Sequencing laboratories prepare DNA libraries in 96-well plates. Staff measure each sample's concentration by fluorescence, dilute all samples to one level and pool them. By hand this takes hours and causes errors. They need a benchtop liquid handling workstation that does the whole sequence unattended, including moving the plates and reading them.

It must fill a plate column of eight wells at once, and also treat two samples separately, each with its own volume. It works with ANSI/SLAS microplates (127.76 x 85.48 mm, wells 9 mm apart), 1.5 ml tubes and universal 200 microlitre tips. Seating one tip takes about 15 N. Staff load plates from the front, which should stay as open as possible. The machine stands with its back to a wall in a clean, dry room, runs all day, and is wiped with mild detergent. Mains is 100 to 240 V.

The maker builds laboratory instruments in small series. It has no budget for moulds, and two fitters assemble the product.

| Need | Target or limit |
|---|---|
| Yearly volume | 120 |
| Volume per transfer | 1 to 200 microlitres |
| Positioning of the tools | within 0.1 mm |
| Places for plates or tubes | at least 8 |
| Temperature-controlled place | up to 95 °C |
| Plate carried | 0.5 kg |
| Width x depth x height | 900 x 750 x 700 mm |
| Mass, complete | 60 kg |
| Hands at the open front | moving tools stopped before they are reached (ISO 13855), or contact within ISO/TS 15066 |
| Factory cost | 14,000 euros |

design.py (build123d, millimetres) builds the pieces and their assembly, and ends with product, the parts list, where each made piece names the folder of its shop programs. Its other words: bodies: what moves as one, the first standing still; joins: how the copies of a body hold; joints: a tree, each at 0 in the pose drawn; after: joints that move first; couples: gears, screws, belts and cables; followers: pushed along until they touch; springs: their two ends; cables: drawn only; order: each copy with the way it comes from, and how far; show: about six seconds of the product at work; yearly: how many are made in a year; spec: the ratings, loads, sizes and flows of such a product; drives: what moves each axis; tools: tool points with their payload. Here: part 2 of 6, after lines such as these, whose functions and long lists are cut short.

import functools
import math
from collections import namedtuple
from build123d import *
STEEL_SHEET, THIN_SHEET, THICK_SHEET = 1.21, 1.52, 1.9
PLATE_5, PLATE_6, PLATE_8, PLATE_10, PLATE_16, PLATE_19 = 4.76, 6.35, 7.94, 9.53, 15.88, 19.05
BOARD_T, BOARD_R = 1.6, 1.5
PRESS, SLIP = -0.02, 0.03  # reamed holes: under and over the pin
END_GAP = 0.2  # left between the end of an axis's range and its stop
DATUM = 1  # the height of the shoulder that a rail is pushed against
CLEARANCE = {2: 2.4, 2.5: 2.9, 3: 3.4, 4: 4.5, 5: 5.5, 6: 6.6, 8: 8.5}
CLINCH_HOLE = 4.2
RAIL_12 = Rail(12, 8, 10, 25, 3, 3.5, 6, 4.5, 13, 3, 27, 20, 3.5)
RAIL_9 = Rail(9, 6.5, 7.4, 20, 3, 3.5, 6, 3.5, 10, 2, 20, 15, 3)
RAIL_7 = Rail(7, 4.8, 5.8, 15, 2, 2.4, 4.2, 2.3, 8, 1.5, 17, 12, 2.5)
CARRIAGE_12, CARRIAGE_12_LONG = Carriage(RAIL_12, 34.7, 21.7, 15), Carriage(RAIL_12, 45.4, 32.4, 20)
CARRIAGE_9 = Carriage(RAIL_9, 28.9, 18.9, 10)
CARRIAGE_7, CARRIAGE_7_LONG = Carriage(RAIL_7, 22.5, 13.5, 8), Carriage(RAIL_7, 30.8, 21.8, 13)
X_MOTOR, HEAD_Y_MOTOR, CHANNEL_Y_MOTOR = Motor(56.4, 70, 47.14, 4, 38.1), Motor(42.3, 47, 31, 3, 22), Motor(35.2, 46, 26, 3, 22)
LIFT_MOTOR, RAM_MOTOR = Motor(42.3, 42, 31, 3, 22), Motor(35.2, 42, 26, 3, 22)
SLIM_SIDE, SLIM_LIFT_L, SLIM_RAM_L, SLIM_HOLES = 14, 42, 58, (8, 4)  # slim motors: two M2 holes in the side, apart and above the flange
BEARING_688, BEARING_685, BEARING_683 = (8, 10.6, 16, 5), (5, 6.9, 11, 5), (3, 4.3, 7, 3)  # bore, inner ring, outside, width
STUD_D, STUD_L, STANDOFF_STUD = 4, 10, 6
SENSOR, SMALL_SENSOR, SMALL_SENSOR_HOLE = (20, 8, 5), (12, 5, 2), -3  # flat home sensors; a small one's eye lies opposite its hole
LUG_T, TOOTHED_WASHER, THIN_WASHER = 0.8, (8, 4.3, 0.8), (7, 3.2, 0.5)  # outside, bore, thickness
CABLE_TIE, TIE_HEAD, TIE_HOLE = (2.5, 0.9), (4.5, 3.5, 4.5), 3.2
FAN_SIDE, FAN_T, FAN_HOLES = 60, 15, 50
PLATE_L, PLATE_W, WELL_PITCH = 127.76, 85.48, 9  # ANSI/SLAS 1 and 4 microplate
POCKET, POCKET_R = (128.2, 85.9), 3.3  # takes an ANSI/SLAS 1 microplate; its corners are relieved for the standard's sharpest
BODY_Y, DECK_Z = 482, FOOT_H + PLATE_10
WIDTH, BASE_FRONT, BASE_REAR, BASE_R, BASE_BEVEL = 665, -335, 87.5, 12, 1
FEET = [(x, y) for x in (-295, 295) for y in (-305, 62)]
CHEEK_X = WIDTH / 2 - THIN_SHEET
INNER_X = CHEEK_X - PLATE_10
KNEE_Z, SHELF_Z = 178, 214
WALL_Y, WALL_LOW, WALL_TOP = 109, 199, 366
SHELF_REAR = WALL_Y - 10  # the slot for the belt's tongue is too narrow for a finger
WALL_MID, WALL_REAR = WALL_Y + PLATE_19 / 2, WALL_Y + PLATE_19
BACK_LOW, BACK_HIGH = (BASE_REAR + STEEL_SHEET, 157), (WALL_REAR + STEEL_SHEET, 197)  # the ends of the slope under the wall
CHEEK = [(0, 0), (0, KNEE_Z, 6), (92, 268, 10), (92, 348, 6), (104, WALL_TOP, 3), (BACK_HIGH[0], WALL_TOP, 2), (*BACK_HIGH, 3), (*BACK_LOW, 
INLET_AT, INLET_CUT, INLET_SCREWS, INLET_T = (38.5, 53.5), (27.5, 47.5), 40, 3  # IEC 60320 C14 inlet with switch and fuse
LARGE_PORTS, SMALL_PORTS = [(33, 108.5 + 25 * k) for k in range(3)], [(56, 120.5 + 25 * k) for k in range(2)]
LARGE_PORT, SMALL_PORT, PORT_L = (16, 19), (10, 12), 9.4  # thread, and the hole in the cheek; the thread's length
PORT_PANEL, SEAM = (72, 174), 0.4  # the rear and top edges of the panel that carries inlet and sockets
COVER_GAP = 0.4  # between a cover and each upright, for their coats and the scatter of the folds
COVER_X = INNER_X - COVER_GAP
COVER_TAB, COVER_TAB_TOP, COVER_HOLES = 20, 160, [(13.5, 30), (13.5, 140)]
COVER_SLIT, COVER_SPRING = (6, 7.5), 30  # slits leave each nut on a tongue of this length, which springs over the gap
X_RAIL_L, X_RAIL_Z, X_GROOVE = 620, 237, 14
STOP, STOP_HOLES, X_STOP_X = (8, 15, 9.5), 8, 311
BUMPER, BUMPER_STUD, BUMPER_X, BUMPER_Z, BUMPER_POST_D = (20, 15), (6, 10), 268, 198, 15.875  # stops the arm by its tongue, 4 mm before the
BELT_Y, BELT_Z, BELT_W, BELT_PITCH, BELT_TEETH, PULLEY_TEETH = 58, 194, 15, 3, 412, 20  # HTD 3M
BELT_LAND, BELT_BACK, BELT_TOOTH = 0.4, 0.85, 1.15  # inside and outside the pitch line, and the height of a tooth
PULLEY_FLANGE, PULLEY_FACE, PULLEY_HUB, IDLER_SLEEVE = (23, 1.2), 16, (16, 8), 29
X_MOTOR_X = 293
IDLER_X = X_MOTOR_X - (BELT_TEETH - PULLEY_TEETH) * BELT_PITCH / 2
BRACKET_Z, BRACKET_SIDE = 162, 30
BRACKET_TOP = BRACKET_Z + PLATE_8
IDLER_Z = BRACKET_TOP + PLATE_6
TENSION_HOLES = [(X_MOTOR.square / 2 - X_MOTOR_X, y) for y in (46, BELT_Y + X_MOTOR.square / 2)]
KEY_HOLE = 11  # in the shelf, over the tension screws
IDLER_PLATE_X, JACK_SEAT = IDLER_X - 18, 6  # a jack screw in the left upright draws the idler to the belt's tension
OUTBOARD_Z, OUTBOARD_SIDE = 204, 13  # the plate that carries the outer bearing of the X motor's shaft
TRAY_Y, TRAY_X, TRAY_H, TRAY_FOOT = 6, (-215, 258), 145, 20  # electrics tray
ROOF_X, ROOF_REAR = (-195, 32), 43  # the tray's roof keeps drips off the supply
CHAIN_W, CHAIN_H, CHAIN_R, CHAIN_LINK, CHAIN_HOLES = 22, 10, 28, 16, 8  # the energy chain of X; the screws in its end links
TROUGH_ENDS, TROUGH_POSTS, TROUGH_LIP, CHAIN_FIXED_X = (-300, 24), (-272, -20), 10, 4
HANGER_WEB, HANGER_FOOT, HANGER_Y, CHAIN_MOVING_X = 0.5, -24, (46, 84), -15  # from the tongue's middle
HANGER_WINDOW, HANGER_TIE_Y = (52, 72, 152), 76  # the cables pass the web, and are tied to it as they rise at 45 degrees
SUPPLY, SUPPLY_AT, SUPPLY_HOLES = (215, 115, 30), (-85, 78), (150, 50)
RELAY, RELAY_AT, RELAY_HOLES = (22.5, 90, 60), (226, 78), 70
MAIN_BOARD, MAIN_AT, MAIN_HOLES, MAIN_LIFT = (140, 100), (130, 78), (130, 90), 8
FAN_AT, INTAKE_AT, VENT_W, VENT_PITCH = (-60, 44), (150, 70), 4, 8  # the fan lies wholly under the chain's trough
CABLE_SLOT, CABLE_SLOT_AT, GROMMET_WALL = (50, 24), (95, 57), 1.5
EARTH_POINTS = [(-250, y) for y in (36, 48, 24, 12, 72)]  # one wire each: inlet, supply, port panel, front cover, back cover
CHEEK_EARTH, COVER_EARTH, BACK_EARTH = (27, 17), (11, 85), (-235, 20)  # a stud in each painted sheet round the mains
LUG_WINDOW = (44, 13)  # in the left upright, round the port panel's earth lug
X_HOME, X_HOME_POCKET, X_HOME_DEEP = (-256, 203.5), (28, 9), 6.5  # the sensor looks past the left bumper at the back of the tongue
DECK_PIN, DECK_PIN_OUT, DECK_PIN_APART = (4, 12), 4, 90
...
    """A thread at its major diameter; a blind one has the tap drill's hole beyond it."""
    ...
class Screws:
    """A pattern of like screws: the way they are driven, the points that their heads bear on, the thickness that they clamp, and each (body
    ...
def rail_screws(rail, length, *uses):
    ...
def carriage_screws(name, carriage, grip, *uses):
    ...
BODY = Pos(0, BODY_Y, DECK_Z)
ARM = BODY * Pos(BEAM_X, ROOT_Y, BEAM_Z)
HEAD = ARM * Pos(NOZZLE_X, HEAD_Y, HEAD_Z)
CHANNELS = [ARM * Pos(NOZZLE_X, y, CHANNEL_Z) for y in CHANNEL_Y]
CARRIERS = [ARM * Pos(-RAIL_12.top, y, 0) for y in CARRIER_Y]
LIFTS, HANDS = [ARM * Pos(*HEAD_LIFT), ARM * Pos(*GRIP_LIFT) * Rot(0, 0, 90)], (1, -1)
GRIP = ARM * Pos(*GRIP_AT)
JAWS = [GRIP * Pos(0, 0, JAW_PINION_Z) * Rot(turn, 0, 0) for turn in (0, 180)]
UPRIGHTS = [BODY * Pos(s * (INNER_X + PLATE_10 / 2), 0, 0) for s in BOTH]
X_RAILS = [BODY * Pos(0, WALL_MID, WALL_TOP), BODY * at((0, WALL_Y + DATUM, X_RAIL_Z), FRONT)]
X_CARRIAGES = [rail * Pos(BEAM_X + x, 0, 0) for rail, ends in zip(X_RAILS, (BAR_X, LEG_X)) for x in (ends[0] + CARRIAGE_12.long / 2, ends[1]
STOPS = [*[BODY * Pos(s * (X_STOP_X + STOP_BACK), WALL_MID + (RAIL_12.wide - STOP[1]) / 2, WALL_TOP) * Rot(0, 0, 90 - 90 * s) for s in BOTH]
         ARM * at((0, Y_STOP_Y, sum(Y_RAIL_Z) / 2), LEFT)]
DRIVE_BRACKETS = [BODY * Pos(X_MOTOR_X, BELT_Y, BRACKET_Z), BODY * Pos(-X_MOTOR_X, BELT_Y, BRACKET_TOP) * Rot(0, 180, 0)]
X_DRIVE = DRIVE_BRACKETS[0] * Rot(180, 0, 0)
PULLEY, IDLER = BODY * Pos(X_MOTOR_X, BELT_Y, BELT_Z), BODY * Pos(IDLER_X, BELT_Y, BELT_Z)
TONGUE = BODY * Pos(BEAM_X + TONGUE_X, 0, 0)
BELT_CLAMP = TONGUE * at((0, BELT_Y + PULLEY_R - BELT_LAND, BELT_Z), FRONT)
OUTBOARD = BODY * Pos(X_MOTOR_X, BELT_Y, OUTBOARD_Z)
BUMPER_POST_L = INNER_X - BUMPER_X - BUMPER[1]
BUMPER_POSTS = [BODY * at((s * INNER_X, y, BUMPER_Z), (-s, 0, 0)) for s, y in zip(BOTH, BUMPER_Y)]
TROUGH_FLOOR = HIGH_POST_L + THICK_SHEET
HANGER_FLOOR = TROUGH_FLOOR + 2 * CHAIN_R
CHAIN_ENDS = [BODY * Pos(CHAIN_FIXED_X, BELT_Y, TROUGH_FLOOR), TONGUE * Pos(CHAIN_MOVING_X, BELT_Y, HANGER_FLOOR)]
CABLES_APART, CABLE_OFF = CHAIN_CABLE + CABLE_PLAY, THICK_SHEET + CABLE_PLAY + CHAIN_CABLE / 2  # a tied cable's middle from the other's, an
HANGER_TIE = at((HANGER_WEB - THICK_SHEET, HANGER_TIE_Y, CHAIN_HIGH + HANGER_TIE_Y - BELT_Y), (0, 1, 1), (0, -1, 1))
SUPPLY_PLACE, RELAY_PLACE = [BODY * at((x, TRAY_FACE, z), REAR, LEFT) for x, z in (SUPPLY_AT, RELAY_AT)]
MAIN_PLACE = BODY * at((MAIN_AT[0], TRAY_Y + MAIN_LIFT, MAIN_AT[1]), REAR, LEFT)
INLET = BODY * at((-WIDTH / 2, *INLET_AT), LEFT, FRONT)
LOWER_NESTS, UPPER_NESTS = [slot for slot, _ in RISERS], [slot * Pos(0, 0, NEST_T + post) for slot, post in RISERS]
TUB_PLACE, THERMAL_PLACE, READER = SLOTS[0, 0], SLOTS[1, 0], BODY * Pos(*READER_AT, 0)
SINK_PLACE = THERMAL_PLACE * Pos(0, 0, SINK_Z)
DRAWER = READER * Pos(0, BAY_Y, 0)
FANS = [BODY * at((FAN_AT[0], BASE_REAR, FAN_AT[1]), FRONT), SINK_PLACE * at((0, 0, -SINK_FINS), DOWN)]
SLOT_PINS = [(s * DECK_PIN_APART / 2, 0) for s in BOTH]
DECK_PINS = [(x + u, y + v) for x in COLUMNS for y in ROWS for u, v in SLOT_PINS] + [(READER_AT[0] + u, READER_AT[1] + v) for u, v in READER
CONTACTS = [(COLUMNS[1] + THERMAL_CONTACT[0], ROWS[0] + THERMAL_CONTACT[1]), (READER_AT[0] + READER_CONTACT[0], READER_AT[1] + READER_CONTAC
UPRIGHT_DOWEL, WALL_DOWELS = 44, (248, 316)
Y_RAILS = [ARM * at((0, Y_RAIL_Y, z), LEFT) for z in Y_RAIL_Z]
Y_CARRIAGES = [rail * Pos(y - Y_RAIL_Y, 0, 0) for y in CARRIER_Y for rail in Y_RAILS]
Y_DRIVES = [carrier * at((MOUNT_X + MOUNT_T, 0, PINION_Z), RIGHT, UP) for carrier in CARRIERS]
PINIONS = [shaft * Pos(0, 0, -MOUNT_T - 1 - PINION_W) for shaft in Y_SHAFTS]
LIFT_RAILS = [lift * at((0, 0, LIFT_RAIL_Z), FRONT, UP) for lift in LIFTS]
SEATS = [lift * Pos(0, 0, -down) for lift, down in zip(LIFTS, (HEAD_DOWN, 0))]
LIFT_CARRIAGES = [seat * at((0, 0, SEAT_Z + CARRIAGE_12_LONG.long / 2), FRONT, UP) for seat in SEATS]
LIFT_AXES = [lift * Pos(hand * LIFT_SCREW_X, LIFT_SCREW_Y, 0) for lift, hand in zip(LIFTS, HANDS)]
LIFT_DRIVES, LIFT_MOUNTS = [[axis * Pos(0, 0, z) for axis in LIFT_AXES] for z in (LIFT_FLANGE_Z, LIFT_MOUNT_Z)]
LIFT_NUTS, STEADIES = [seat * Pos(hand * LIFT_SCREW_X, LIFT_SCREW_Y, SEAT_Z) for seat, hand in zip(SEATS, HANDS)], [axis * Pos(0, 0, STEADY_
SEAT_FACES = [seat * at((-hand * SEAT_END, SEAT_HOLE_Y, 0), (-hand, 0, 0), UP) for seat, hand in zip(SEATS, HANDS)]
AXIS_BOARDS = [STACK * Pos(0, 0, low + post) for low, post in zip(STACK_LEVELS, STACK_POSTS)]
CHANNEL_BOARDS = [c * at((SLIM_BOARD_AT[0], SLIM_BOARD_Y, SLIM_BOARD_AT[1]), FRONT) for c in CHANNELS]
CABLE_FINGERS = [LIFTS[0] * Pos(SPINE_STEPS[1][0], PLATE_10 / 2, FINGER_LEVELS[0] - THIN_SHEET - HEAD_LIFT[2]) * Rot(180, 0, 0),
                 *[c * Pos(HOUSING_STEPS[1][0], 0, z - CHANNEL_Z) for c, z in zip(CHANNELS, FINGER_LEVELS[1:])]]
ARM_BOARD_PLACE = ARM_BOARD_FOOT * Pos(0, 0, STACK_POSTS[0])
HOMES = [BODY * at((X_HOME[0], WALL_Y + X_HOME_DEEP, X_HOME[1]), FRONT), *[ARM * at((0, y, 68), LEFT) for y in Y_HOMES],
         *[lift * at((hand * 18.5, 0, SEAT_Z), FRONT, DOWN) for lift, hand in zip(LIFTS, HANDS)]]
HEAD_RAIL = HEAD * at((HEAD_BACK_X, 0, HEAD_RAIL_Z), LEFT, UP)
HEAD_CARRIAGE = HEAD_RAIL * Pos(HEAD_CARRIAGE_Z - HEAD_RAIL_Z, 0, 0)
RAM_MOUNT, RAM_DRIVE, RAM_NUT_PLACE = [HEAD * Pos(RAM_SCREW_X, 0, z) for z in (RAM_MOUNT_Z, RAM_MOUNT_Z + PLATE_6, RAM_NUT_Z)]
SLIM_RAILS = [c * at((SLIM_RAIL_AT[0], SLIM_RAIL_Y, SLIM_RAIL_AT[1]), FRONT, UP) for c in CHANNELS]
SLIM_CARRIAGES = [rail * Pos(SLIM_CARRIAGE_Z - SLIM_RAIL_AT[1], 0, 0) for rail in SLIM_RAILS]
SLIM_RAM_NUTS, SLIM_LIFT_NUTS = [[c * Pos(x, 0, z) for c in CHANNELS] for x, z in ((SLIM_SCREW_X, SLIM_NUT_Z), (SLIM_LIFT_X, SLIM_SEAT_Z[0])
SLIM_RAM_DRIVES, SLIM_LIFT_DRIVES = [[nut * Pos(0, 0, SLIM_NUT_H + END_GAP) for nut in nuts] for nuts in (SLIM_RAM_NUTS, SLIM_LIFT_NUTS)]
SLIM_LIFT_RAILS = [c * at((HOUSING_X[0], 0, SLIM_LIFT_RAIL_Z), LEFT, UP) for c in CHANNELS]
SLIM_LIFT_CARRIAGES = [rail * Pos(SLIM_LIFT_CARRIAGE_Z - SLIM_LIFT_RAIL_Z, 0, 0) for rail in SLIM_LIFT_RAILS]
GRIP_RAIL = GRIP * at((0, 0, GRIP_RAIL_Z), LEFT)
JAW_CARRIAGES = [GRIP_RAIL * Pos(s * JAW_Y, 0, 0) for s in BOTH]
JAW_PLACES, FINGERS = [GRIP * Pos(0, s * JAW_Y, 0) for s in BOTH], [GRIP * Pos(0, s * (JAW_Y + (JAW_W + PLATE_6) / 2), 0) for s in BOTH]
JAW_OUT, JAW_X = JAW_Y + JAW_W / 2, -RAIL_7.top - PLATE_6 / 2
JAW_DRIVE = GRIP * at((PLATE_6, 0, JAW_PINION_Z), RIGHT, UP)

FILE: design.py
JAW_PINS = [(y * s, JAW_PINION_Z + JAW_RACK_HOLE_Z * s) for s in BOTH for y in (JAW_RACK_L - JAW_OUT + JAW_PIN[0] / 2 + END_GAP, -JAW_OUT - JAW_STROKE - JAW_PIN[0] / 2 - END_GAP)]
JAW_PINION = JAW_DRIVE * Pos(0, 0, -GEAR_MOTOR_SHAFT[1])
DROP_Y = GRIP_LIFT[1] + SEAT_END - GRIP_AT[1]
# Each sees its ram, jaw or magnet at the end of the stroke
SMALL_HOMES = [HEAD * at((HEAD_BACK_X, -21, RAM_Z + RAM_FOOT / 2), LEFT, DOWN), GRIP * at((0, JAW_HOME_Y, JAW_PINION_Z), LEFT, REAR)]
RAM_SWITCH, SEAT_SWITCH = [(x, floor, z - SMALL_SENSOR_HOLE) for (x, _, z), floor in ((RAM_MAGNET, CHANNEL_FLOOR), (SEAT_MAGNET, SWITCH_FLOOR))]
HALL_SWITCHES = [c * at(p, FRONT, DOWN) for p in (RAM_SWITCH, SEAT_SWITCH) for c in CHANNELS]
HOME_MAGNETS = [c * at(p, FRONT) for p in (RAM_MAGNET, SEAT_MAGNET) for c in CHANNELS]
FLEX_Y = (LID_Y + LANE_Y) / 2
FLEX_CLAMPS = [c * at((x, FLEX_Y, z + FLEX_NOTCH), DOWN) for c in CHANNELS for x, z in zip(FLEX_CLAMP_X, FLEX_Z)]

FRONT_POSTS, SIDE_POSTS, REAR_POSTS = [[Pos(s * GUARD_X, y, GUARD_MID) * Rot(0, 90 + 90 * s, 0) for s in BOTH] for y in (PROFILE / 2, 1.5 * PROFILE, GUARD[1] - PROFILE / 2)]
REAR_POSTS = [post * Rot(180, 0, 0) for post in REAR_POSTS]
LOW_SIDE_RAILS, TOP_SIDE_RAILS = [[at((s * GUARD_X, SIDE_MID, GUARD_MID + up * RAIL_RISE), (0, -s * up, 0), (-s, 0, 0)) for s in BOTH] for up in BOTH]
LOW_FRONT_RAIL, TOP_FRONT_RAIL = [at((0, PROFILE / 2, GUARD_MID + up * RAIL_RISE), (-up, 0, 0), REAR) for up in BOTH]
CORNERS = [at((s * (GUARD_X - PROFILE / 2), PROFILE / 2, GUARD_MID + up * (RAIL_RISE - PROFILE / 2)), (0, 0, -up), (-s, 0, 0)) for up in BOTH for s in BOTH]
PANES = [Pos(s * GUARD_X, SIDE_MID, GUARD_MID) for s in BOTH]
CURTAINS = [Pos(s * (GUARD_X - (PROFILE + CURTAIN[0]) / 2), CURTAIN_Y, GUARD_MID) * Rot(0, 90 + 90 * s, 0) for s in BOTH]
CLIPS = [Pos(s * CLIP_X, 0, GUARD_MID + up * CLIP_RISE) * Rot(0, 90 + 90 * s, 0) for s in BOTH for up in BOTH]
TABS = [*[Pos(s * WIDTH / 2, TAB_Y, 0) * Rot(0, 0, 90 * s) for s in BOTH], Pos(0, BODY_Y + BASE_FRONT, 0)]
SIDE_TAB_REACH, FRONT_TAB_REACH = GUARD_X - WIDTH / 2, BODY_Y + BASE_FRONT - PROFILE / 2
TAB_STUD_POINTS = [[(s * TAB_STUDS / 2, -reach, 0) for s in BOTH] for reach in (SIDE_TAB_REACH, SIDE_TAB_REACH, FRONT_TAB_REACH)]

# ================================================================ screws

Y_BODIES, SLIMS = ["carriage 1", "carriage 2", "carriage 3"], (2, 3)


def each(body, places):
    return [(body, place) for place in places]


def slim(body, places=CHANNELS):
    return [(f"{body} {n}", place) for n, place in zip(SLIMS, places)]


FRAME, ON_ARM, ON_LIFTS = ("frame", BODY), ("arm", ARM), functools.partial(each, "carriage 1")
FOOT_SCREWS = Screws("Cap screw M4x10", UP, [(x, y, -PLATE_10 - 3.5) for x, y in FEET], 3.5, FRAME)
UPRIGHT_SCREWS = Screws("Cap screw M5x12", UP, [(0, y, -4) for y in (14, 74)], 4, *each("frame", UPRIGHTS))
WALL_SCREWS = [Screws("Cap screw M5x16", (-s, 0, 0), [(s * (INNER_X + 4), WALL_MID, z) for z in (214, 282, 350)], 4, FRAME) for s in BOTH]
BRACKET_SCREWS = [Screws("Cap screw M4x12", (-s, 0, 0), [(s * (INNER_X + 5), BELT_Y + y, BRACKET_Z + PLATE_8 / 2) for y in (-12, 12)], 5, FRAME) for s in BOTH]
COVER_SCREWS = [Screws("Cap screw M3x10", (-s, 0, 0), [(s * (INNER_X + 6), *p) for p in COVER_HOLES], 6, FRAME) for s in BOTH]
CHEEK_SCREWS = [Screws("Flat screw M2x6", (-s, 0, 0), [(s * WIDTH / 2, y, z) for y, z in [(124, 227), (69, 181), (WALL_MID - 8, 335), (82, 28), *[(6, 165)] * (s > 0)]], THIN_SHEET, FRAME) for s in BOTH]
PANEL_SCREWS = Screws("Flat screw M2x6", RIGHT, [(-WIDTH / 2, 6, 165)], THIN_SHEET, FRAME)
INLET_FIXING = Screws("Flat screw M3x10", DOWN, [(s * INLET_SCREWS / 2, 0, INLET_T) for s in BOTH], INLET_T + THIN_SHEET, ("frame", INLET))
BACK_SCREWS = Screws("Button screw M3x6", FRONT, [(x, y, z) for x in (-280, -95, 95, 280) for y, z in ((BACK_LOW[0], -PLATE_10 / 2), (BACK_HIGH[0], 209))], STEEL_SHEET, FRAME)
X_RAIL_SCREWS = rail_screws(RAIL_12, X_RAIL_L, *each("frame", X_RAILS))
STOP_SCREWS = Screws("Cap screw M3x14", DOWN, [(0, s * STOP_HOLES / 2, STOP[2]) for s in BOTH], STOP[2], *zip(("frame", "frame", "arm"), STOPS))
X_MOTOR_SCREWS = Screws("Cap screw M4x12", DOWN, [(x, y, 5) for x, y in grid(X_MOTOR.square, X_MOTOR.square)], 5, ("frame", X_DRIVE))
TENSION_SCREWS = Screws("Button screw M4x12", DOWN, [(x, y, IDLER_Z) for x, y in TENSION_HOLES], PLATE_6, FRAME)
IDLER_SCREW = Screws("Cap screw M5x35", DOWN, [(IDLER_X, BELT_Y, IDLER_Z + IDLER_SLEEVE)], IDLER_SLEEVE, FRAME)
JACK_SCREW = Screws("Cap screw M3x20", RIGHT, [(-INNER_X - JACK_SEAT, BELT_Y, BRACKET_TOP + PLATE_6 / 2)], JACK_SEAT + INNER_X + IDLER_PLATE_X, FRAME)

OUTBOARD_SCREWS = Screws("Cap screw M3x14", LEFT, [(INNER_X + 6, BELT_Y + y, OUTBOARD_Z + PLATE_6 / 2) for y in (-8, 8)], 6, FRAME)
BUMPER_SCREWS = Screws("Cap screw M6x12", UP, [(0, 0, -3.3)], 3.3, *each("frame", BUMPER_POSTS))
TROUGH_POST_SCREWS = Screws("Flat screw M3x14", UP, [(x, BELT_Y, -PLATE_10) for x in TROUGH_POSTS], PLATE_10, FRAME)
TROUGH_SCREWS = Screws("Flat screw M3x8", DOWN, [(x, BELT_Y, TROUGH_FLOOR) for x in TROUGH_POSTS], THICK_SHEET, FRAME)
CHAIN_SCREWS = Screws("Flat screw M3x6", DOWN, [(0, s * CHAIN_HOLES / 2, 3) for s in BOTH], 3, *zip(("frame", "arm"), CHAIN_ENDS))
PULLEY_SCREW = Screws("Set screw M4x5", LEFT, [(8.5, 0, -13)], 0, ("X pulley", PULLEY))
TRAY_SCREWS = Screws("Button screw M4x8", DOWN, [(x, TRAY_Y + 13, STEEL_SHEET) for x in (-205, 42, 207)], STEEL_SHEET, FRAME)
SUPPLY_SCREWS = Screws("Button screw M4x5", UP, [(x, y, -STEEL_SHEET) for x, y in grid(*SUPPLY_HOLES)], STEEL_SHEET, ("frame", SUPPLY_PLACE))
RELAY_SCREWS = Screws("Button screw M4x5", UP, [(0, s * RELAY_HOLES / 2, -STEEL_SHEET) for s in BOTH], STEEL_SHEET, ("frame", RELAY_PLACE))
MAIN_SCREWS = Screws("Button screw M3x6", DOWN, [(x, y, BOARD_T) for x, y in grid(*MAIN_HOLES)], BOARD_T, ("frame", MAIN_PLACE))
EARTH_SCREWS = Screws("Button screw M4x8", DOWN, [(*p, TOOTHED_WASHER[2] + LUG_T) for p in EARTH_POINTS], TOOTHED_WASHER[2] + LUG_T, FRAME)
FAN_SCREWS = Screws("Cap screw M3x18", DOWN, [(x, y, FAN_T) for x, y in grid(FAN_HOLES, FAN_HOLES)], FAN_T, *each("frame", FANS))
HOME_SCREWS = Screws("Cap screw M2.5x6", DOWN, [(0, 0, 2.3)], 2.3, *zip(("frame", "arm", "arm", "arm", "carriage 1", "carriage 1"), HOMES))
SMALL_HOME_SCREWS = Screws("Flat screw M2x4", DOWN, [(SMALL_SENSOR_HOLE, 0, SMALL_SENSOR[2])], SMALL_SENSOR[2], *zip(("head", "gripper", "pipettor 2", "pipettor 3", *Y_BODIES[1:]), SMALL_HOMES + HALL_SWITCHES))

LOWER_NEST_SCREWS = Screws("Flat screw M3x12", UP, [(x, y, 0) for x, y in grid(*POSTS_APART)], NEST_T, *each("frame", LOWER_NESTS))
UPPER_NEST_SCREWS = Screws("Flat screw M3x12", DOWN, [(x, y, NEST_T) for x, y in grid(*POSTS_APART)], NEST_T, *each("frame", UPPER_NESTS))
HOT_BLOCK_Z = SINK[2] + PELTIER[1] - PELTIER_IN
HOT_BLOCK_SCREWS = Screws("Cap screw M3x14", UP, [(s * PELTIER_SCREWS / 2, 0, -2 * THIN_WASHER[2]) for s in BOTH], HOT_BLOCK_Z + 2 * THIN_WASHER[2], ("frame", SINK_PLACE))
SINK_SCREWS = Screws("Cap screw M3x10", DOWN, [(x, y, SINK[2]) for x, y in grid(*SINK_HOLES)], SINK[2], ("frame", SINK_PLACE))
BEZEL_SCREWS = Screws("Flat screw M2x6", FRONT, [(s * 40, THERMAL[1] / 2, THERMAL[2] - BEZEL_RIB[2] + 2.5) for s in BOTH], THERMAL_WALL, ("frame", THERMAL_PLACE))
DETECTOR_FIXING = Screws("Flat screw M2.5x8", UP, [(x, y, 0) for x, y in grid(100, 160)], THICK_SHEET, ("frame", READER))
CHASSIS_SCREWS = Screws("Flat screw M2x6", REAR, [(s * FRONT_SCREW_X, -READER_L / 2, z) for s in BOTH for z in CHASSIS_FRONT_Z], THICK_SHEET, ("frame", READER))
READER_SCREWS = [Screws("Button screw M3x8", (-s, 0, 0), [(s * (READER_W / 2 + THICK_SHEET), y, z) for y, z in READER_TIES + DETECTOR_SCREWS], THICK_SHEET, ("frame", READER)) for s in BOTH]
PULL_SCREWS = Screws("Flat screw M2x5", LEFT, [(THIN_SHEET - HOOD_W / 2, PULL_AT[0] + s * PULL_HOLES / 2, PULL_AT[1]) for s in BOTH], THIN_SHEET, ("frame", READER))
HOOD_CORNER_SCREWS = Screws("Flat screw M2x4", REAR, [(s * FRONT_SCREW_X, HOOD_Y[0], z) for s in BOTH for z in HOOD_FRONT_Z], THIN_SHEET + TAB_GAP, ("frame", READER))
HOOD_FIXING = [Screws("Flat screw M2x8", (-s, 0, 0), [(s * HOOD_W / 2, *HOOD_FIXING_AT)], (HOOD_W - READER_W) / 2, ("frame", READER)) for s in BOTH]
DOOR_X = -READER_W / 2 - THICK_SHEET
DOOR_SCREWS = Screws("Flat screw M2x6", RIGHT, [(DOOR_X - THIN_SHEET, s * DOOR_HOLES / 2, BAY_Z - DRAWER_FLOOR / 2) for s in BOTH], THIN_SHEET, ("drawer", DRAWER))

X_CARRIAGE_SCREWS = carriage_screws("Cap screw M3x8", CARRIAGE_12, 5, *each("arm", X_CARRIAGES))
BEAM_SCREWS = Screws("Cap screw M6x20", FRONT, [(10.5, 9, z) for z in (22, 50)], 9, ON_ARM)
BAR_SCREWS = Screws("Cap screw M5x20", REAR, [(x, 5.5, BAR_Z + PLATE_16 / 2) for x in (-43, -22)], PLATE_16 - 5.5, ON_ARM)
TONGUE_SCREWS = Screws("Flat screw M4x12", REAR, [(x, ROOT_Y, TONGUE_TOP - 7) for x in (-6, 6)], TONGUE_LUG, ("arm", TONGUE))
CLAMP_SCREWS = Screws("Cap screw M3x12", DOWN, [(0, s * 11.5, 4) for s in BOTH], 4 + BELT_LAND + BELT_BACK, ("arm", BELT_CLAMP))
HANGER_SCREWS = Screws("Button screw M3x8", UP, [(8.5, y, TONGUE_LOW - THICK_SHEET) for y in (73, 80)], THICK_SHEET, ("arm", TONGUE))
CABLE_GUIDE_SCREWS = Screws("Button screw M3x8", LEFT, [(BEAM_X + LEG_X[1] + THICK_SHEET, *p) for p in CABLE_GUIDE_HOLES], THICK_SHEET, ("arm", BODY))
Y_RAIL_SCREWS = rail_screws(RAIL_12, Y_RAIL_L, *each("arm", Y_RAILS))
RACK_SCREWS = Screws("Flat screw M3x12", LEFT, [(PLATE_19, -445.5 + 100 * k, 5) for k in range(5)], PLATE_6, ON_ARM)
WAY_SCREWS = Screws("Button screw M3x6", LEFT, [(PLATE_19 + THIN_SHEET, -420.5 + 125 * k, 47) for k in range(4)], THIN_SHEET, ON_ARM)
END_SCREWS = Screws("Flat screw M4x12", REAR, [(11, NOSE_REAR, z) for z in (22, 50)], PLATE_5, ON_ARM)
NOSE_SCREWS = Screws("Button screw M3x10", FRONT, [(x, -BEAM_L, z) for x, z in ((27, 14), (27, 62), (-16, 67))], PLATE_5, ON_ARM)
SKIRT_FRONT_SCREWS = [Screws("Button screw M3x6", FRONT, [(x, NOSE_REAR + THIN_SHEET, z) for z in zs], THIN_SHEET, ON_ARM) for x, zs in ((-24, (-80, -15)), (55, (-82, -52)))]
SKIRT_REAR_SCREWS = [Screws("Button screw M3x6", REAR, [(x, -THIN_SHEET, z) for z in zs], THIN_SHEET, ON_ARM) for x, zs in ((-24, (-78, -15)), (12, (-73, -54)))]
ARM_BOARD_SCREWS = Screws("Cap screw M2.5x6", DOWN, [(x, y, BOARD_T) for x, y in ARM_BOARD_HOLES], BOARD_T, ("arm", ARM_BOARD_PLACE))
RIBBON_CLAMP_SCREWS = Screws("Flat screw M3x10", RIGHT, [(0, RIBBON_CLAMP_Y + s * RIBBON_CLAMP_HOLES[0] / 2, BEAM_H + RIBBON_CLAMP_HOLES[1]) for s in BOTH], FIN[0], ON_ARM)

Y_CARRIAGE_SCREWS = carriage_screws("Cap screw M3x8", CARRIAGE_12, 5, *[(Y_BODIES[k // 2], place) for k, place in enumerate(Y_CARRIAGES)])
MOUNT_SCREWS = Screws("Cap screw M3x14", RIGHT, [(-CARRIER_T, y, CARRIER_Z[0] + MOUNT_FOOT / 2) for y in (-11, 11)], CARRIER_T, *zip(Y_BODIES, CARRIERS))
HEAD_Y_SCREWS, CHANNEL_Y_SCREWS = [Screws("Flat screw M3x8", UP, [(x, y, -MOUNT_T) for x, y in grid(m.square, m.square)], MOUNT_T, *list(zip(Y_BODIES, Y_DRIVES))[which])
                                   for m, which in ((HEAD_Y_MOTOR, slice(1)), (CHANNEL_Y_MOTOR, slice(1, 3)))]
PINION_SCREWS = Screws("Set screw M3x5", LEFT, [(7, 0, -PINION_HUB[1] / 2)], 0, *[(f"pinion {k + 1}", place) for k, place in enumerate(PINIONS)])
LUG_SCREWS = [Screws("Cap screw M3x12", (0, -s, 0), [(LUG_HOLE_X, s * LUG[1] / 2, z) for z in LUG_HOLES], LUG[1] + THIN_SHEET * (s < 0), (Y_BODIES[k], CARRIERS[k])) for k, s in ((1, 1), (2, -1))]
CABLE_FINGER_SCREWS = Screws("Flat screw M2x5", LEFT, [(THIN_SHEET, 0, -z) for z in CABLE_FINGER_HOLES], THIN_SHEET, *zip(Y_BODIES, CABLE_FINGERS))

SPINE_SCREWS = Screws("Cap screw M4x12", FRONT, [(SPINE_FIXING_X, 5.3, z) for z in (8, 27, 46)], 5.3, *ON_LIFTS(LIFTS[:1]))
COLUMN_SCREWS = Screws("Flat screw M4x16", LEFT, [(SPINE_X[1] + PLATE_6, PLATE_10 / 2, z) for z in (114, 140, 166)], PLATE_6, *ON_LIFTS(LIFTS[:1]))
LIFT_RAIL_SCREWS = rail_screws(RAIL_12, LIFT_RAIL_L, *ON_LIFTS(LIFT_RAILS))
LIFT_MOTOR_SCREWS = Screws("Flat screw M3x8", UP, [(x, y, -LIFT_MOUNT_T) for x, y in grid(LIFT_MOTOR.square, LIFT_MOTOR.square)], LIFT_MOUNT_T, *ON_LIFTS(LIFT_DRIVES))
LIFT_MOUNT_SCREWS = Screws("Cap screw M3x8", FRONT, [(x, -LIFT_SCREW_Y + 3, (LIFT_MOUNT_T - LIFT_RIB[2]) / 2) for x in (-7.5, 7.5)], 3, *ON_LIFTS(LIFT_MOUNTS))
STEADY_SCREWS = Screws("Cap screw M3x8", FRONT, [(x, -LIFT_SCREW_Y + 3, PLATE_6 / 2) for x in (-4.5, 4.5)], 3, *ON_LIFTS(STEADIES))
SEAT_SCREWS = carriage_screws("Cap screw M3x14", CARRIAGE_12_LONG, SEAT_T, *zip(("head", "gripper"), LIFT_CARRIAGES))
LIFT_NUT_SCREWS = Screws("Cap screw M3x20", REAR, [(s * LIFT_NUT_HOLES / 2, -LIFT_NUT[1] / 2, LIFT_NUT[2] / 2) for s in BOTH], LIFT_NUT[1], *zip(("head", "gripper"), LIFT_NUTS))
HEAD_SCREWS = Screws("Cap screw M4x14", DOWN, [(z, 0, PLATE_6) for z in SEAT_HOLES[0]], PLATE_6, ("head", SEAT_FACES[0]))
DROP_SCREWS = Screws("Flat screw M4x16", DOWN, [(z, 0, PLATE_8) for z in SEAT_HOLES[1]], PLATE_8, ("gripper", SEAT_FACES[1]))
STACK_SCREWS = Screws("Cap screw M2.5x6", DOWN, [(x, y, BOARD_T) for x, y in grid(*AXIS_HOLES)], BOARD_T, *zip(Y_BODIES, AXIS_BOARDS[1:] + CHANNEL_BOARDS))
LIFT_COVER_SCREWS = Screws("Flat screw M2x6", REAR, [(-HEAD_LIFT[0] - RAIL_12.top - CARRIER_T / 2, LIFT_FRONT, z) for z in (16.5, 34)], THIN_SHEET, *ON_LIFTS(LIFTS[:1]))
LIFT_ROOF_SCREW = Screws("Button screw M3x8", DOWN, [(88, PLATE_10 / 2, LIFT_TOP)], THIN_SHEET, *ON_LIFTS(LIFTS[:1]))
LIFT_KNOB = Screws("Thumb screw M3x8", DOWN, [(17, PLATE_10 / 2, LIFT_TOP)], THIN_SHEET, *ON_LIFTS(LIFTS[:1]))
BRIDGE_SCREWS = Screws("Cap screw M3x8", DOWN, [(x, PLATE_6 / 2, LIFT_TOP + THIN_SHEET) for x in BRIDGE_HOLES], 2 * THIN_SHEET, *ON_LIFTS(LIFTS[1:]))
COLUMN_COVER_SCREWS = Screws("Flat screw M2x6", RIGHT, [(GRIP_SPINE_X[0] - THIN_SHEET, PLATE_6 / 2, z) for z in (20, 196)], THIN_SHEET, *ON_LIFTS(LIFTS[1:]))

HEAD_BLOCK_SCREWS = Screws("Cap screw M3x12", LEFT, [(HEAD_BACK_X + 3.2, y, z) for y, z in grid(36, 20, (0, 112))], 3.2, ("head", HEAD))
HEAD_SEAL_SCREWS = Screws("Cap screw M3x10", DOWN, [(x, y, BLOCK_Z[1] + SEAL_PLATE_T) for x, y in ((-14, -9), (-14, 9), (6.5, -27), (6.5, 0), (6.5, 27))], SEAL_PLATE_T, ("head", HEAD))
HEAD_RAIL_SCREWS = rail_screws(RAIL_9, HEAD_RAIL_L, ("head", HEAD_RAIL))
RAM_SCREWS = carriage_screws("Cap screw M3x8", CARRIAGE_9, RAM_WALL, ("ram 1", HEAD_CARRIAGE))
RAM_NUT_SCREWS = Screws("Cap screw M3x12", RIGHT, [(-RAM_NUT[0] / 2, s * LIFT_NUT_HOLES / 2, RAM_NUT[2] / 2) for s in BOTH], RAM_NUT[0], ("ram 1", RAM_NUT_PLACE))
RAM_MOTOR_SCREWS = Screws("Flat screw M3x10", UP, [(x, y, -PLATE_6) for x, y in grid(RAM_MOTOR.square, RAM_MOTOR.square)], PLATE_6, ("head", RAM_DRIVE))
RAM_MOUNT_SCREWS = Screws("Flat screw M3x12", LEFT, [(HEAD_RIGHT - RAM_SCREW_X, y, PLATE_6 / 2) for y in (-6, 6)], PLATE_6, ("head", RAM_MOUNT))
HEAD_KNOB = Screws("Thumb screw M3x8", DOWN, [(17.8, 0, HEAD_TOP)], HEAD_WALL, ("head", HEAD))

SLIM_BLOCK_SCREWS = Screws("Flat screw M2.5x8", FRONT, [(11, CHANNEL_T / 2, z) for z in (95, 122)], CHANNEL_T / 2 - CHANNEL_FLOOR, *slim("pipettor"))
SLIM_SEAL_SCREWS = Screws("Cap screw M3x10", DOWN, [(x, 0, BLOCK_Z[1] + SEAL_PLATE_T) for x in (7, 13.5)], SEAL_PLATE_T, *slim("pipettor"))
SLIM_RAIL_SCREWS = rail_screws(RAIL_7, SLIM_RAIL_L, *slim("pipettor", SLIM_RAILS))
SLIM_RAM_SCREWS = carriage_screws("Flat screw M2x6", CARRIAGE_7, SLIM_RAM_Y[1] - SLIM_RAM_Y[0], *slim("ram", SLIM_CARRIAGES))
SLIM_RAM_NUT_SCREWS, SLIM_LIFT_NUT_SCREWS = [Screws("Flat screw M2x8", REAR, [(s * SLIM_NUT_HOLES / 2, y[0], SLIM_NUT_H / 2) for s in BOTH], y[1] - y[0], *slim(body, nuts))
                                             for y, body, nuts in ((SLIM_RAM_Y, "ram", SLIM_RAM_NUTS), (FINGER_Y, "pipettor", SLIM_LIFT_NUTS))]
SLIM_RAM_MOTOR_SCREWS, SLIM_LIFT_MOTOR_SCREWS = [Screws("Flat screw M2x5", FRONT, [(s * SLIM_HOLES[0] / 2, CHANNEL_T / 2, SLIM_HOLES[1]) for s in BOTH], CHANNEL_T / 2 - CHANNEL_FLOOR, *slim(body, drives))
                                                 for body, drives in (("pipettor", SLIM_RAM_DRIVES), ("carriage", SLIM_LIFT_DRIVES))]
PIPETTOR_LID_SCREWS = Screws("Flat screw M2x6", REAR, [(x, -CHANNEL_T / 2, z) for x, z in ((42, 133), (36.5, 323), (42.5, 245), (38, 94))], THIN_SHEET, *slim("pipettor"))
SLIM_LIFT_RAIL_SCREWS = rail_screws(RAIL_7, SLIM_LIFT_RAIL_L, *slim("carriage", SLIM_LIFT_RAILS))
SLIM_SEAT_SCREWS = carriage_screws("Cap screw M2x6", CARRIAGE_7_LONG, 3.9, *slim("pipettor", SLIM_LIFT_CARRIAGES))
PIPETTOR_SCREW = Screws("Button screw M3x22", DOWN, [((SLIM_SEAT_X + PIPETTOR_X[1]) / 2, 0, PIPETTOR_TOP)], PIPETTOR_TOP - SLIM_SEAT_Z[1], *slim("pipettor"))
HOUSING_LID_SCREWS = Screws("Flat screw M2x6", REAR, [(x, -CHANNEL_T / 2, z) for x, z in HOUSING_LID_HOLES], THIN_SHEET, *slim("carriage"))

GRIP_RAIL_SCREWS = rail_screws(RAIL_7, GRIP_RAIL_L, ("gripper", GRIP_RAIL))
GRIP_PLATE_SCREWS = Screws("Flat screw M3x12", RIGHT, [(0, DROP_Y + PLATE_8 / 2, z) for z in (8, 22)], PLATE_6, ("gripper", GRIP))
GEAR_MOTOR_SCREWS = Screws("Flat screw M2x10", UP, [(0, s * GEAR_MOTOR_HOLES / 2, -PLATE_6) for s in BOTH], PLATE_6, ("gripper", JAW_DRIVE))
JAW_BODIES = ["front jaw", "rear jaw"]
JAW_SCREWS = carriage_screws("Cap screw M2x6", CARRIAGE_7, 4, *zip(JAW_BODIES, JAW_CARRIAGES))

JAW_RACK_SCREWS = Screws("Flat screw M2x10", RIGHT, [(-RAIL_7.top - PLATE_6, -y, JAW_RACK_HOLE_Z) for y in JAW_RACK_HOLES], PLATE_6, *zip(JAW_BODIES, JAWS))
FINGER_SCREWS = [Screws("Button screw M3x12", (0, -s, 0), [(JAW_X, s * PLATE_6 / 2, z) for z in (JAW_PINION_Z, GRIP_RAIL_Z)], PLATE_6, use) for s, use in zip(BOTH, zip(JAW_BODIES, FINGERS))]

SIDE_FRAME_SCREWS = Screws("Cap screw M8x40", REAR, [(0, -CORE / 2, up * RAIL_RISE) for up in BOTH], (CORE + PROFILE) / 2, *each("frame", SIDE_POSTS + REAR_POSTS))
FRONT_FRAME_SCREWS = Screws("Cap screw M6x40", REAR, [(0, -CORE / 2, up * PLUG_RISE) for up in BOTH], (CORE + PROFILE) / 2, *each("frame", FRONT_POSTS))
CORNER_SCREWS = [Screws("Set screw M5x8", way, [point], 0, *each("frame", CORNERS)) for way, point in ((DOWN, (16, 0, 8 - (PROFILE - CORE) / 2)), (LEFT, (8 - (PROFILE - CORE) / 2, 0, 16)))]
CLIP_POST_SCREWS = Screws("Cap screw M3x10", REAR, [(CLIP_SCREWS[0], -5, 0)], 5, *each("frame", CLIPS))
CLIP_BAR_SCREWS = Screws("Cap screw M4x16", REAR, [(CLIP_SCREWS[1], -7.5, 0)], 7.5 + CURTAIN_Y - CURTAIN[1] / 2, *each("frame", CLIPS))
TAB_FIXING = Screws("Flat screw M2.5x8", REAR, [(s * TAB_SCREWS / 2, -THICK_SHEET, DECK_Z - PLATE_10 / 2) for s in BOTH], THICK_SHEET, *each("frame", TABS))


# ================================================================ body


def make_base_plate():
    with BuildPart() as base:
        with BuildSketch(level(-PLATE_10)):
            outline([(-WIDTH / 2, BASE_REAR), (-WIDTH / 2, BASE_FRONT, BASE_R), (WIDTH / 2, BASE_FRONT, BASE_R), (WIDTH / 2, BASE_REAR)])
        extrude(amount=PLATE_10)
        chamfer(base.edges().group_by(Axis.Z)[-1].filter_by(lambda e: e.center().Y < BASE_REAR - 1), BASE_BEVEL)
        with BuildSketch(level(-PLATE_10)), Locations(CABLE_SLOT_AT):  # for the cables of the modules and the curtain
            SlotOverall(*CABLE_SLOT)
        extrude(amount=PLATE_10, mode=CUT)
        ream([(*p, 0) for p in DECK_PINS], DOWN, DECK_PIN[0] + PRESS, PLATE_10)
        ream([(s * (INNER_X + PLATE_10 / 2), UPRIGHT_DOWEL, 0) for s in BOTH], DOWN, DECK_PIN[0] + PRESS, PLATE_10)
        sink_holes([(*p, 0) for p in CONTACTS], DOWN, [(CONTACT_D + 0.2, 0), (CONTACT_D + 0.2, CONTACT_DEEP), (CONTACT_TAIL + 0.5, CONTACT_DEEP), (CONTACT_TAIL + 0.5, PLATE_10)])
        UPRIGHT_SCREWS.clear(BODY, PLATE_10 - UPRIGHT_SCREWS.grip, (0, 1))
        for screws in (FOOT_SCREWS, TRAY_SCREWS, EARTH_SCREWS):
            screws.tap(through=PLATE_10)
        TROUGH_POST_SCREWS.clear()
        BACK_SCREWS.tap()
        for k in range(len(TABS)):
            TAB_FIXING.tap(BODY, uses=(k,))
    return base.part


def upright(k):
    s = BOTH[k]
    with BuildPart() as plate:
        with BuildSketch(side(s * (INNER_X + PLATE_10 / 2))):
            outline(CHEEK)
            if s < 0:
                with Locations(INLET_AT):
                    RectangleRounded(INLET_CUT[0] + 3, INLET_CUT[1] + 3, 3.3, mode=CUT)
                with Locations((CHEEK_EARTH[0] + (LUG_WINDOW[0] - LUG_WINDOW[1]) / 2, CHEEK_EARTH[1])):
                    SlotOverall(*LUG_WINDOW, mode=CUT)
        extrude(amount=PLATE_10 / 2, both=True)
        UPRIGHT_SCREWS.tap(BODY, uses=(k,))
        ream([(s * (INNER_X + PLATE_10 / 2), UPRIGHT_DOWEL, 0)], UP, DECK_PIN[0] + SLIP, DECK_PIN_OUT + 1, blind=True)
        ream([(s * INNER_X, WALL_MID, z) for z in WALL_DOWELS], (s, 0, 0), DECK_PIN[0] + SLIP, PLATE_10)
        for screws in (WALL_SCREWS[k], BRACKET_SCREWS[k], COVER_SCREWS[k]):
            screws.clear(sink=PLATE_10 - screws.grip)
        CHEEK_SCREWS[k].tap(through=PLATE_10)
        BUMPER_SCREWS.clear(BODY, PLATE_10 - BUMPER_SCREWS.grip, (k,))
        (JACK_SCREW, OUTBOARD_SCREWS)[k].clear(sink=PLATE_10)
        if s < 0:
            PANEL_SCREWS.tap(through=PLATE_10)
            INLET_FIXING.tap(BODY, PLATE_10)
            for ports, (d, _) in ((LARGE_PORTS, LARGE_PORT), (SMALL_PORTS, SMALL_PORT)):
                tap([(-CHEEK_X, *p) for p in ports], RIGHT, d, PLATE_10)
    return plate.part


def make_left_upright():
    return upright(0)


def make_right_upright():
    return upright(1)


def cheek(k):
    with BuildPart() as skin:
        with BuildSketch(side(BOTH[k] * (CHEEK_X + THIN_SHEET / 2))):
            outline(CHEEK)
            if k == 0:
                span(0, PORT_PANEL[0] + SEAM, 0, PORT_PANEL[1] + SEAM, mode=CUT)
        extrude(amount=THIN_SHEET / 2, both=True)
        CHEEK_SCREWS[k].clear()
    return skin.part


def make_left_cheek():
    return cheek(0)


def make_right_cheek():
    return cheek(1)


def make_port_panel():
    with BuildPart() as panel:
        with BuildSketch(side(-WIDTH / 2)):
            span(0, PORT_PANEL[0], 0, PORT_PANEL[1])
            with Locations(INLET_AT):
                RectangleRounded(*INLET_CUT, 1, mode=CUT)
            for ports, (_, d) in ((LARGE_PORTS, LARGE_PORT), (SMALL_PORTS, SMALL_PORT)):
                with Locations(*ports):
                    Circle(d / 2, mode=CUT)
            with Locations(*[(INLET_AT[0] + s * INLET_SCREWS / 2, INLET_AT[1]) for s in BOTH]):
                Circle(CLEARANCE[3] / 2, mode=CUT)
            with Locations(CHEEK_EARTH):
                Circle(STUD_D / 2, mode=CUT)
        extrude(amount=THIN_SHEET)
        PANEL_SCREWS.clear()
    return panel.part


def make_rail_wall():
    lip, ledge = WALL_MID + RAIL_12.wide / 2, X_RAIL_Z - RAIL_12.wide / 2
    with BuildPart() as wall:
        with BuildSketch(side(0)):  # the top rail lies against a lip, the other on the edge of a groove
            outline([(WALL_Y, WALL_LOW), (WALL_REAR, WALL_LOW), (WALL_REAR, WALL_TOP + DATUM), (lip, WALL_TOP + DATUM), (lip, WALL_TOP), (WALL_Y, WALL_TOP)])
            span(WALL_Y, WALL_Y + DATUM, ledge, ledge + X_GROOVE, mode=CUT)
        extrude(amount=INNER_X, both=True)
        for k, s in enumerate(BOTH):
            X_RAIL_SCREWS.tap(BODY, uses=(k,))
            STOP_SCREWS.tap(BODY, uses=(k,))
            WALL_SCREWS[k].tap()
            ream([(s * INNER_X, WALL_MID, z) for z in WALL_DOWELS], (-s, 0, 0), DECK_PIN[0] + PRESS, DECK_PIN[1] - DECK_PIN_OUT, blind=True)
        with BuildSketch(front(WALL_Y + X_HOME_DEEP)):  # the home sensor lies sunk
            left, right = [X_HOME[0] + s * X_HOME_POCKET[0] / 2 for s in BOTH]
            outline([(left, WALL_LOW), (right, WALL_LOW), (right, WALL_LOW + X_HOME_POCKET[1], 3.3), (left, WALL_LOW + X_HOME_POCKET[1], 3.3)])
        extrude(amount=X_HOME_DEEP, mode=CUT)
        BACK_SCREWS.tap()
        HOME_SCREWS.tap(BODY)
    return wall.part


def make_front_cover():
    flat, (near, far), ((_, low), (_, high)) = COVER_X - 2 * STEEL_SHEET, COVER_SLIT, COVER_HOLES
    with BuildPart() as cover:
        with BuildSketch(side(0)):
            folded([(SHELF_REAR, SHELF_Z), (SHELF_Z - KNEE_Z, SHELF_Z), (0, KNEE_Z), (0, 0.3)], STEEL_SHEET)
        extrude(amount=COVER_X, both=True)
        with BuildSketch(front(STEEL_SHEET)):  # room and relief for the side flanges
            for s in BOTH:
                span(s * flat, s * COVER_X, 0, COVER_TAB_TOP)
                span(s * (flat - 1), s * COVER_X, COVER_TAB_TOP, COVER_TAB_TOP + 2)
        extrude(amount=STEEL_SHEET, mode=CUT)
        with BuildSketch(level(0.3)):
            folded([(-COVER_X, COVER_TAB), (-COVER_X, 0), (COVER_X, 0), (COVER_X, COVER_TAB)], STEEL_SHEET)
        extrude(amount=COVER_TAB_TOP - 0.3)
        with BuildSketch(side(0)):  # the slits beside the nuts' tongues
            span(near, far, 0, low + COVER_SPRING)
            span(near, far, high - COVER_SPRING, COVER_TAB_TOP)
        extrude(amount=COVER_X, both=True, mode=CUT)
        for screws in COVER_SCREWS:
            drill(*screws.seen(None, (), screws.grip + COVER_GAP), CLINCH_HOLE, STEEL_SHEET)
        drill([(-COVER_X, *COVER_EARTH)], RIGHT, STUD_D, STEEL_SHEET)
        drill([(*p, SHELF_Z) for p in TENSION_HOLES], DOWN, KEY_HOLE, STEEL_SHEET)
    return cover.part


def make_back_cover():
    with BuildPart() as cover:
        with BuildSketch(side(0)):
            folded([(BACK_LOW[0], 0.5 - PLATE_10), BACK_LOW, BACK_HIGH, (BACK_HIGH[0], 218)], STEEL_SHEET)
        extrude(amount=COVER_X, both=True)
        with BuildSketch(front(BACK_LOW[0])):
            for k in range(-3, 4):  # the fan's grille
                with Locations((FAN_AT[0] + k * VENT_PITCH, FAN_AT[1])):
                    SlotOverall(2 * math.sqrt(28 ** 2 - (k * VENT_PITCH) ** 2), VENT_W, rotation=90)
            with Locations(INTAKE_AT), GridLocations(VENT_PITCH, 0, 12, 1):
                SlotOverall(60, VENT_W, rotation=90)
            with Locations(*grid(FAN_HOLES, FAN_HOLES, FAN_AT)):
                Circle(CLINCH_HOLE / 2)
            with Locations(BACK_EARTH):
                Circle(STUD_D / 2)
        extrude(amount=STEEL_SHEET, mode=CUT)
        BACK_SCREWS.clear()
    return cover.part

def make_electrics_tray():
    with BuildPart() as tray:
        with BuildSketch(side(TRAY_X[0])):
            folded([(ROOF_REAR, TRAY_H), (TRAY_Y, TRAY_H), (TRAY_Y, 0), (TRAY_Y + TRAY_FOOT, 0)], STEEL_SHEET)
        extrude(amount=TRAY_X[1] - TRAY_X[0])
        with BuildSketch(level(TRAY_H)):
            for ends in ((TRAY_X[0], ROOF_X[0]), (ROOF_X[1], TRAY_X[1])):
                span(*ends, TRAY_Y, ROOF_REAR)
        extrude(amount=-4 * STEEL_SHEET, mode=CUT)
        for screws in (TRAY_SCREWS, SUPPLY_SCREWS, RELAY_SCREWS):
            screws.clear(BODY)
        drill([(x, TRAY_Y, z) for x, z in grid(*MAIN_HOLES, MAIN_AT)], REAR, CLINCH_HOLE, STEEL_SHEET)
    return tray.part


def make_stop():
    with BuildPart() as stop:
        with BuildSketch():
            RectangleRounded(*STOP[:2], 1)
        extrude(amount=STOP[2])
        STOP_SCREWS.clear()
    return stop.part


def make_drive_bracket():
    with BuildPart() as bracket:  # carries the X motor at the right, and the idler at the left
        with BuildSketch():
            reach = INNER_X - X_MOTOR_X
            outline([(reach, -BRACKET_SIDE), (reach, BRACKET_SIDE), (-BRACKET_SIDE, BRACKET_SIDE, 5), (-BRACKET_SIDE, -BRACKET_SIDE, 5)])
            Circle(X_MOTOR.pilot / 2 + 0.05, mode=CUT)
        extrude(amount=PLATE_8)
        X_MOTOR_SCREWS.tap(DRIVE_BRACKETS[0], PLATE_8)
        TENSION_SCREWS.tap(DRIVE_BRACKETS[1], PLATE_8)
        BRACKET_SCREWS[1].tap(DRIVE_BRACKETS[0])
    return bracket.part


def make_idler_plate():
    with BuildPart() as plate:  # slides in its slots to tension the belt
        with BuildSketch(level(BRACKET_TOP)):
            span(IDLER_PLATE_X, TENSION_HOLES[0][0] + 10, TENSION_HOLES[0][1] - 8, TENSION_HOLES[1][1] + 7.5, 4)
            with Locations(*TENSION_HOLES):
                SlotOverall(10, 4.8, mode=CUT)
        extrude(amount=PLATE_6)
        IDLER_SCREW.tap(through=PLATE_6)
        tap([(IDLER_PLATE_X, *list(JACK_SCREW.points[0])[1:])], RIGHT, JACK_SCREW.d, 10, blind=True)
    return plate.part


def make_outboard_plate():
    reach, half = INNER_X - X_MOTOR_X, OUTBOARD_SIDE
    with BuildPart() as plate:  # the belt pulls between this bearing and the motor's
        with BuildSketch():
            outline([(reach, -half), (reach, half), (-half, half, 6), (-half, -half, 6)])
        extrude(amount=PLATE_6)
        ream([(0, 0, 0)], UP, BEARING_688[2] + PRESS / 2, BEARING_688[3])
        drill([(0, 0, 0)], UP, 13.5, PLATE_6)
        OUTBOARD_SCREWS.tap(OUTBOARD)
    return plate.part


BUMPER_THREAD = (BUMPER_STUD[0], BUMPER_STUD[1] + 2)


def make_bumper_post():
    return post(BUMPER_POST_L, BUMPER_POST_D, BUMPER_THREAD)


def make_chain_trough():
    near, far = [BELT_Y + s * (CHAIN_W / 2 + 1 + THICK_SHEET) for s in BOTH]
    with BuildPart() as trough:
        with BuildSketch(side(TROUGH_ENDS[0])):
            folded([(near, TROUGH_FLOOR + TROUGH_LIP), (near, HIGH_POST_L), (far, HIGH_POST_L), (far, TROUGH_FLOOR + TROUGH_LIP)], THICK_SHEET)
        extrude(amount=TROUGH_ENDS[1] - TROUGH_ENDS[0])
        TROUGH_SCREWS.clear()
        CHAIN_SCREWS.tap(BODY, THICK_SHEET)
    return trough.part


def make_chain_hanger():
    near, far, top = HANGER_WINDOW
    with BuildPart() as hanger:  # carries the chain's moving end under the tongue
        with BuildSketch(front(HANGER_Y[1])):
            folded([(TONGUE_W / 2 + 1, TONGUE_LOW), (HANGER_WEB - THICK_SHEET, TONGUE_LOW), (HANGER_WEB - THICK_SHEET, HANGER_FLOOR), (HANGER_FOOT, HANGER_FLOOR)], THICK_SHEET)
        extrude(amount=HANGER_Y[1] - HANGER_Y[0])
        with BuildSketch(side(HANGER_WEB)):  # the window runs on round the bend to the chain's end link
            outline([(near, HANGER_FLOOR - THICK_SHEET), (far, HANGER_FLOOR - THICK_SHEET), (far, top, 3), (near, top, 3)])
        extrude(amount=CHAIN_MOVING_X + CHAIN_LINK / 2 + 1 - HANGER_WEB, mode=CUT)
        drill([spot(HANGER_TIE, (s * (CABLES_APART + CABLE_TIE[1] / 2), 0, 0)) for s in BOTH], RIGHT, TIE_HOLE, THICK_SHEET)
        HANGER_SCREWS.clear()
        CHAIN_SCREWS.tap(TONGUE, THICK_SHEET, (1,))
    return hanger.part


# ================================================================ deck


def plate_pocket(size, mode=Mode.ADD):
    """A microplate's pocket; the arc in each corner passes through the sharp corner."""
    with BuildSketch(mode=Mode.PRIVATE) as pocket:
        RectangleRounded(*size, POCKET_R)
        with Locations(*grid(*[length - math.sqrt(2) * POCKET_R for length in size])):
            Circle(POCKET_R)
    add(pocket.sketch, mode=mode)


def corner_guides(floor, high=NEST_GUIDE):
    """Four angles round a microplate's pocket, with a lead-in."""
    with BuildPart() as guides:
        with BuildSketch(level(floor)):
            RectangleRounded(*NEST, 2)
            plate_pocket(POCKET, CUT)
        extrude(amount=high)
        chamfer(guides.faces().sort_by(Axis.Z)[-1].inner_wires()[0].edges(), GUIDE_BEVEL)
        with Locations((0, 0, floor)):
            Box(NEST[0] - 2 * GUIDE_L, NEST[1], high, align=ON_FLOOR, mode=CUT)
            Box(NEST[0], NEST[1] - 2 * GUIDE_L, high, align=ON_FLOOR, mode=CUT)
    return guides.part


def plate_nest(screws):
    """Countersunk on the heads' side only, so that the posts stand on a flat face."""
    guides = corner_guides(NEST_T)
    with BuildPart() as nest:
        with BuildSketch():
            RectangleRounded(*NEST, 2)
        extrude(amount=NEST_T)
        with BuildSketch(level(NEST_T)):
            (u, v), (cut_u, cut_v) = [size / 2 for size in NEST_PAD[:2]], PAD_CORNER
            outline(mirrored([(-u, v - cut_v, 3), (cut_u - u, v, 3), (u - cut_u, v, 3), (u, v - cut_v, 3)]))
        extrude(amount=NEST_PAD[2])
        add(guides)
        screws.clear()
        ream([(*p, 0) for p in SLOT_PINS], UP, PIN_HOLE, NEST_T + NEST_PAD[2])
    return nest.part


def make_nest():
    return plate_nest(UPPER_NEST_SCREWS)


def make_base_nest():
    return plate_nest(LOWER_NEST_SCREWS)


def pin_seats(deep, blind=False):
    """A printed module stands on one drilled hole and one slot, which takes up the print's error in their pitch."""
    hole, slot = SLOT_PINS
    sink_holes([(*hole, 0)], UP, [(PIN_HOLE + 2 * PIN_LEAD, 0), (PIN_HOLE, PIN_LEAD), *(drill_point(PIN_HOLE, deep) if blind else [(PIN_HOLE, deep)])])
    for lead, depth, taper in ((0, deep, 0), (PIN_LEAD, PIN_LEAD, 45)):
        with BuildSketch(mode=Mode.PRIVATE) as mouth, Locations(slot):
            SlotOverall(*[size + 2 * lead for size in PIN_SLOT])
        extrude(mouth.sketch, amount=depth, taper=taper, mode=CUT)


def post(length, d=POST_D, threads=POST_THREAD):
    with BuildPart() as rod:
        Cylinder(d / 2, length, align=ON_FLOOR)
        chamfer(rod.edges().filter_by(GeomType.CIRCLE), POST_BEVEL)
        tap([(0, 0, 0)], UP, *threads, blind=True)
        tap([(0, 0, length)], DOWN, *threads, blind=True)
    return rod.part


def make_nest_post():
    return post(POST_L)


def make_high_post():
    return post(HIGH_POST_L)


def make_reader_tie():
    return post(READER_W)


def make_tube_rack():
    with BuildPart() as rack:
        with BuildSketch():
            RectangleRounded(PLATE_L, PLATE_W, 3.2)
        extrude(amount=RACK_H)
        with BuildSketch(level(RACK_H)), Locations(*[(x, 0) for x in TROUGH_X]):  # two reagent troughs
            RectangleRounded(*TROUGH[:2], 5)
        extrude(amount=-TROUGH[2], mode=CUT)
        sink_holes([(TUBE_X + TUBE_PITCH * u, TUBE_PITCH * (v - 1.5), RACK_H) for u in (-1, 0, 1) for v in range(4)], DOWN, [(TUBE_D, 0), (TUBE_D, TUBE_DEEP), (TUBE_SEAT, TUBE_DEEP), (TUBE_SEAT, RACK_H)])
    return rack.part


def make_clear_tub():
    with BuildPart() as tub:
        with BuildSketch():
            RectangleRounded(*TUB[:2], 7)
        extrude(amount=TUB[2])
        with BuildSketch(level(TUB_WALL)):
            RectangleRounded(TUB[0] - 2 * TUB_WALL, TUB[1] - 2 * TUB_WALL, 7 - TUB_WALL)
            with Locations(*SLOT_PINS):  # bosses over the deck pins
                Circle(PIN_SLOT[0] / 2 + TUB_WALL, mode=CUT)
        extrude(amount=TUB[2], mode=CUT)
        with BuildSketch(level(DECK_PIN_OUT + 1 + TUB_WALL)), Locations(*SLOT_PINS):
            Circle(PIN_SLOT[0])
        extrude(amount=TUB[2], mode=CUT)
        pin_seats(DECK_PIN_OUT + 0.5, blind=True)
    return tub.part
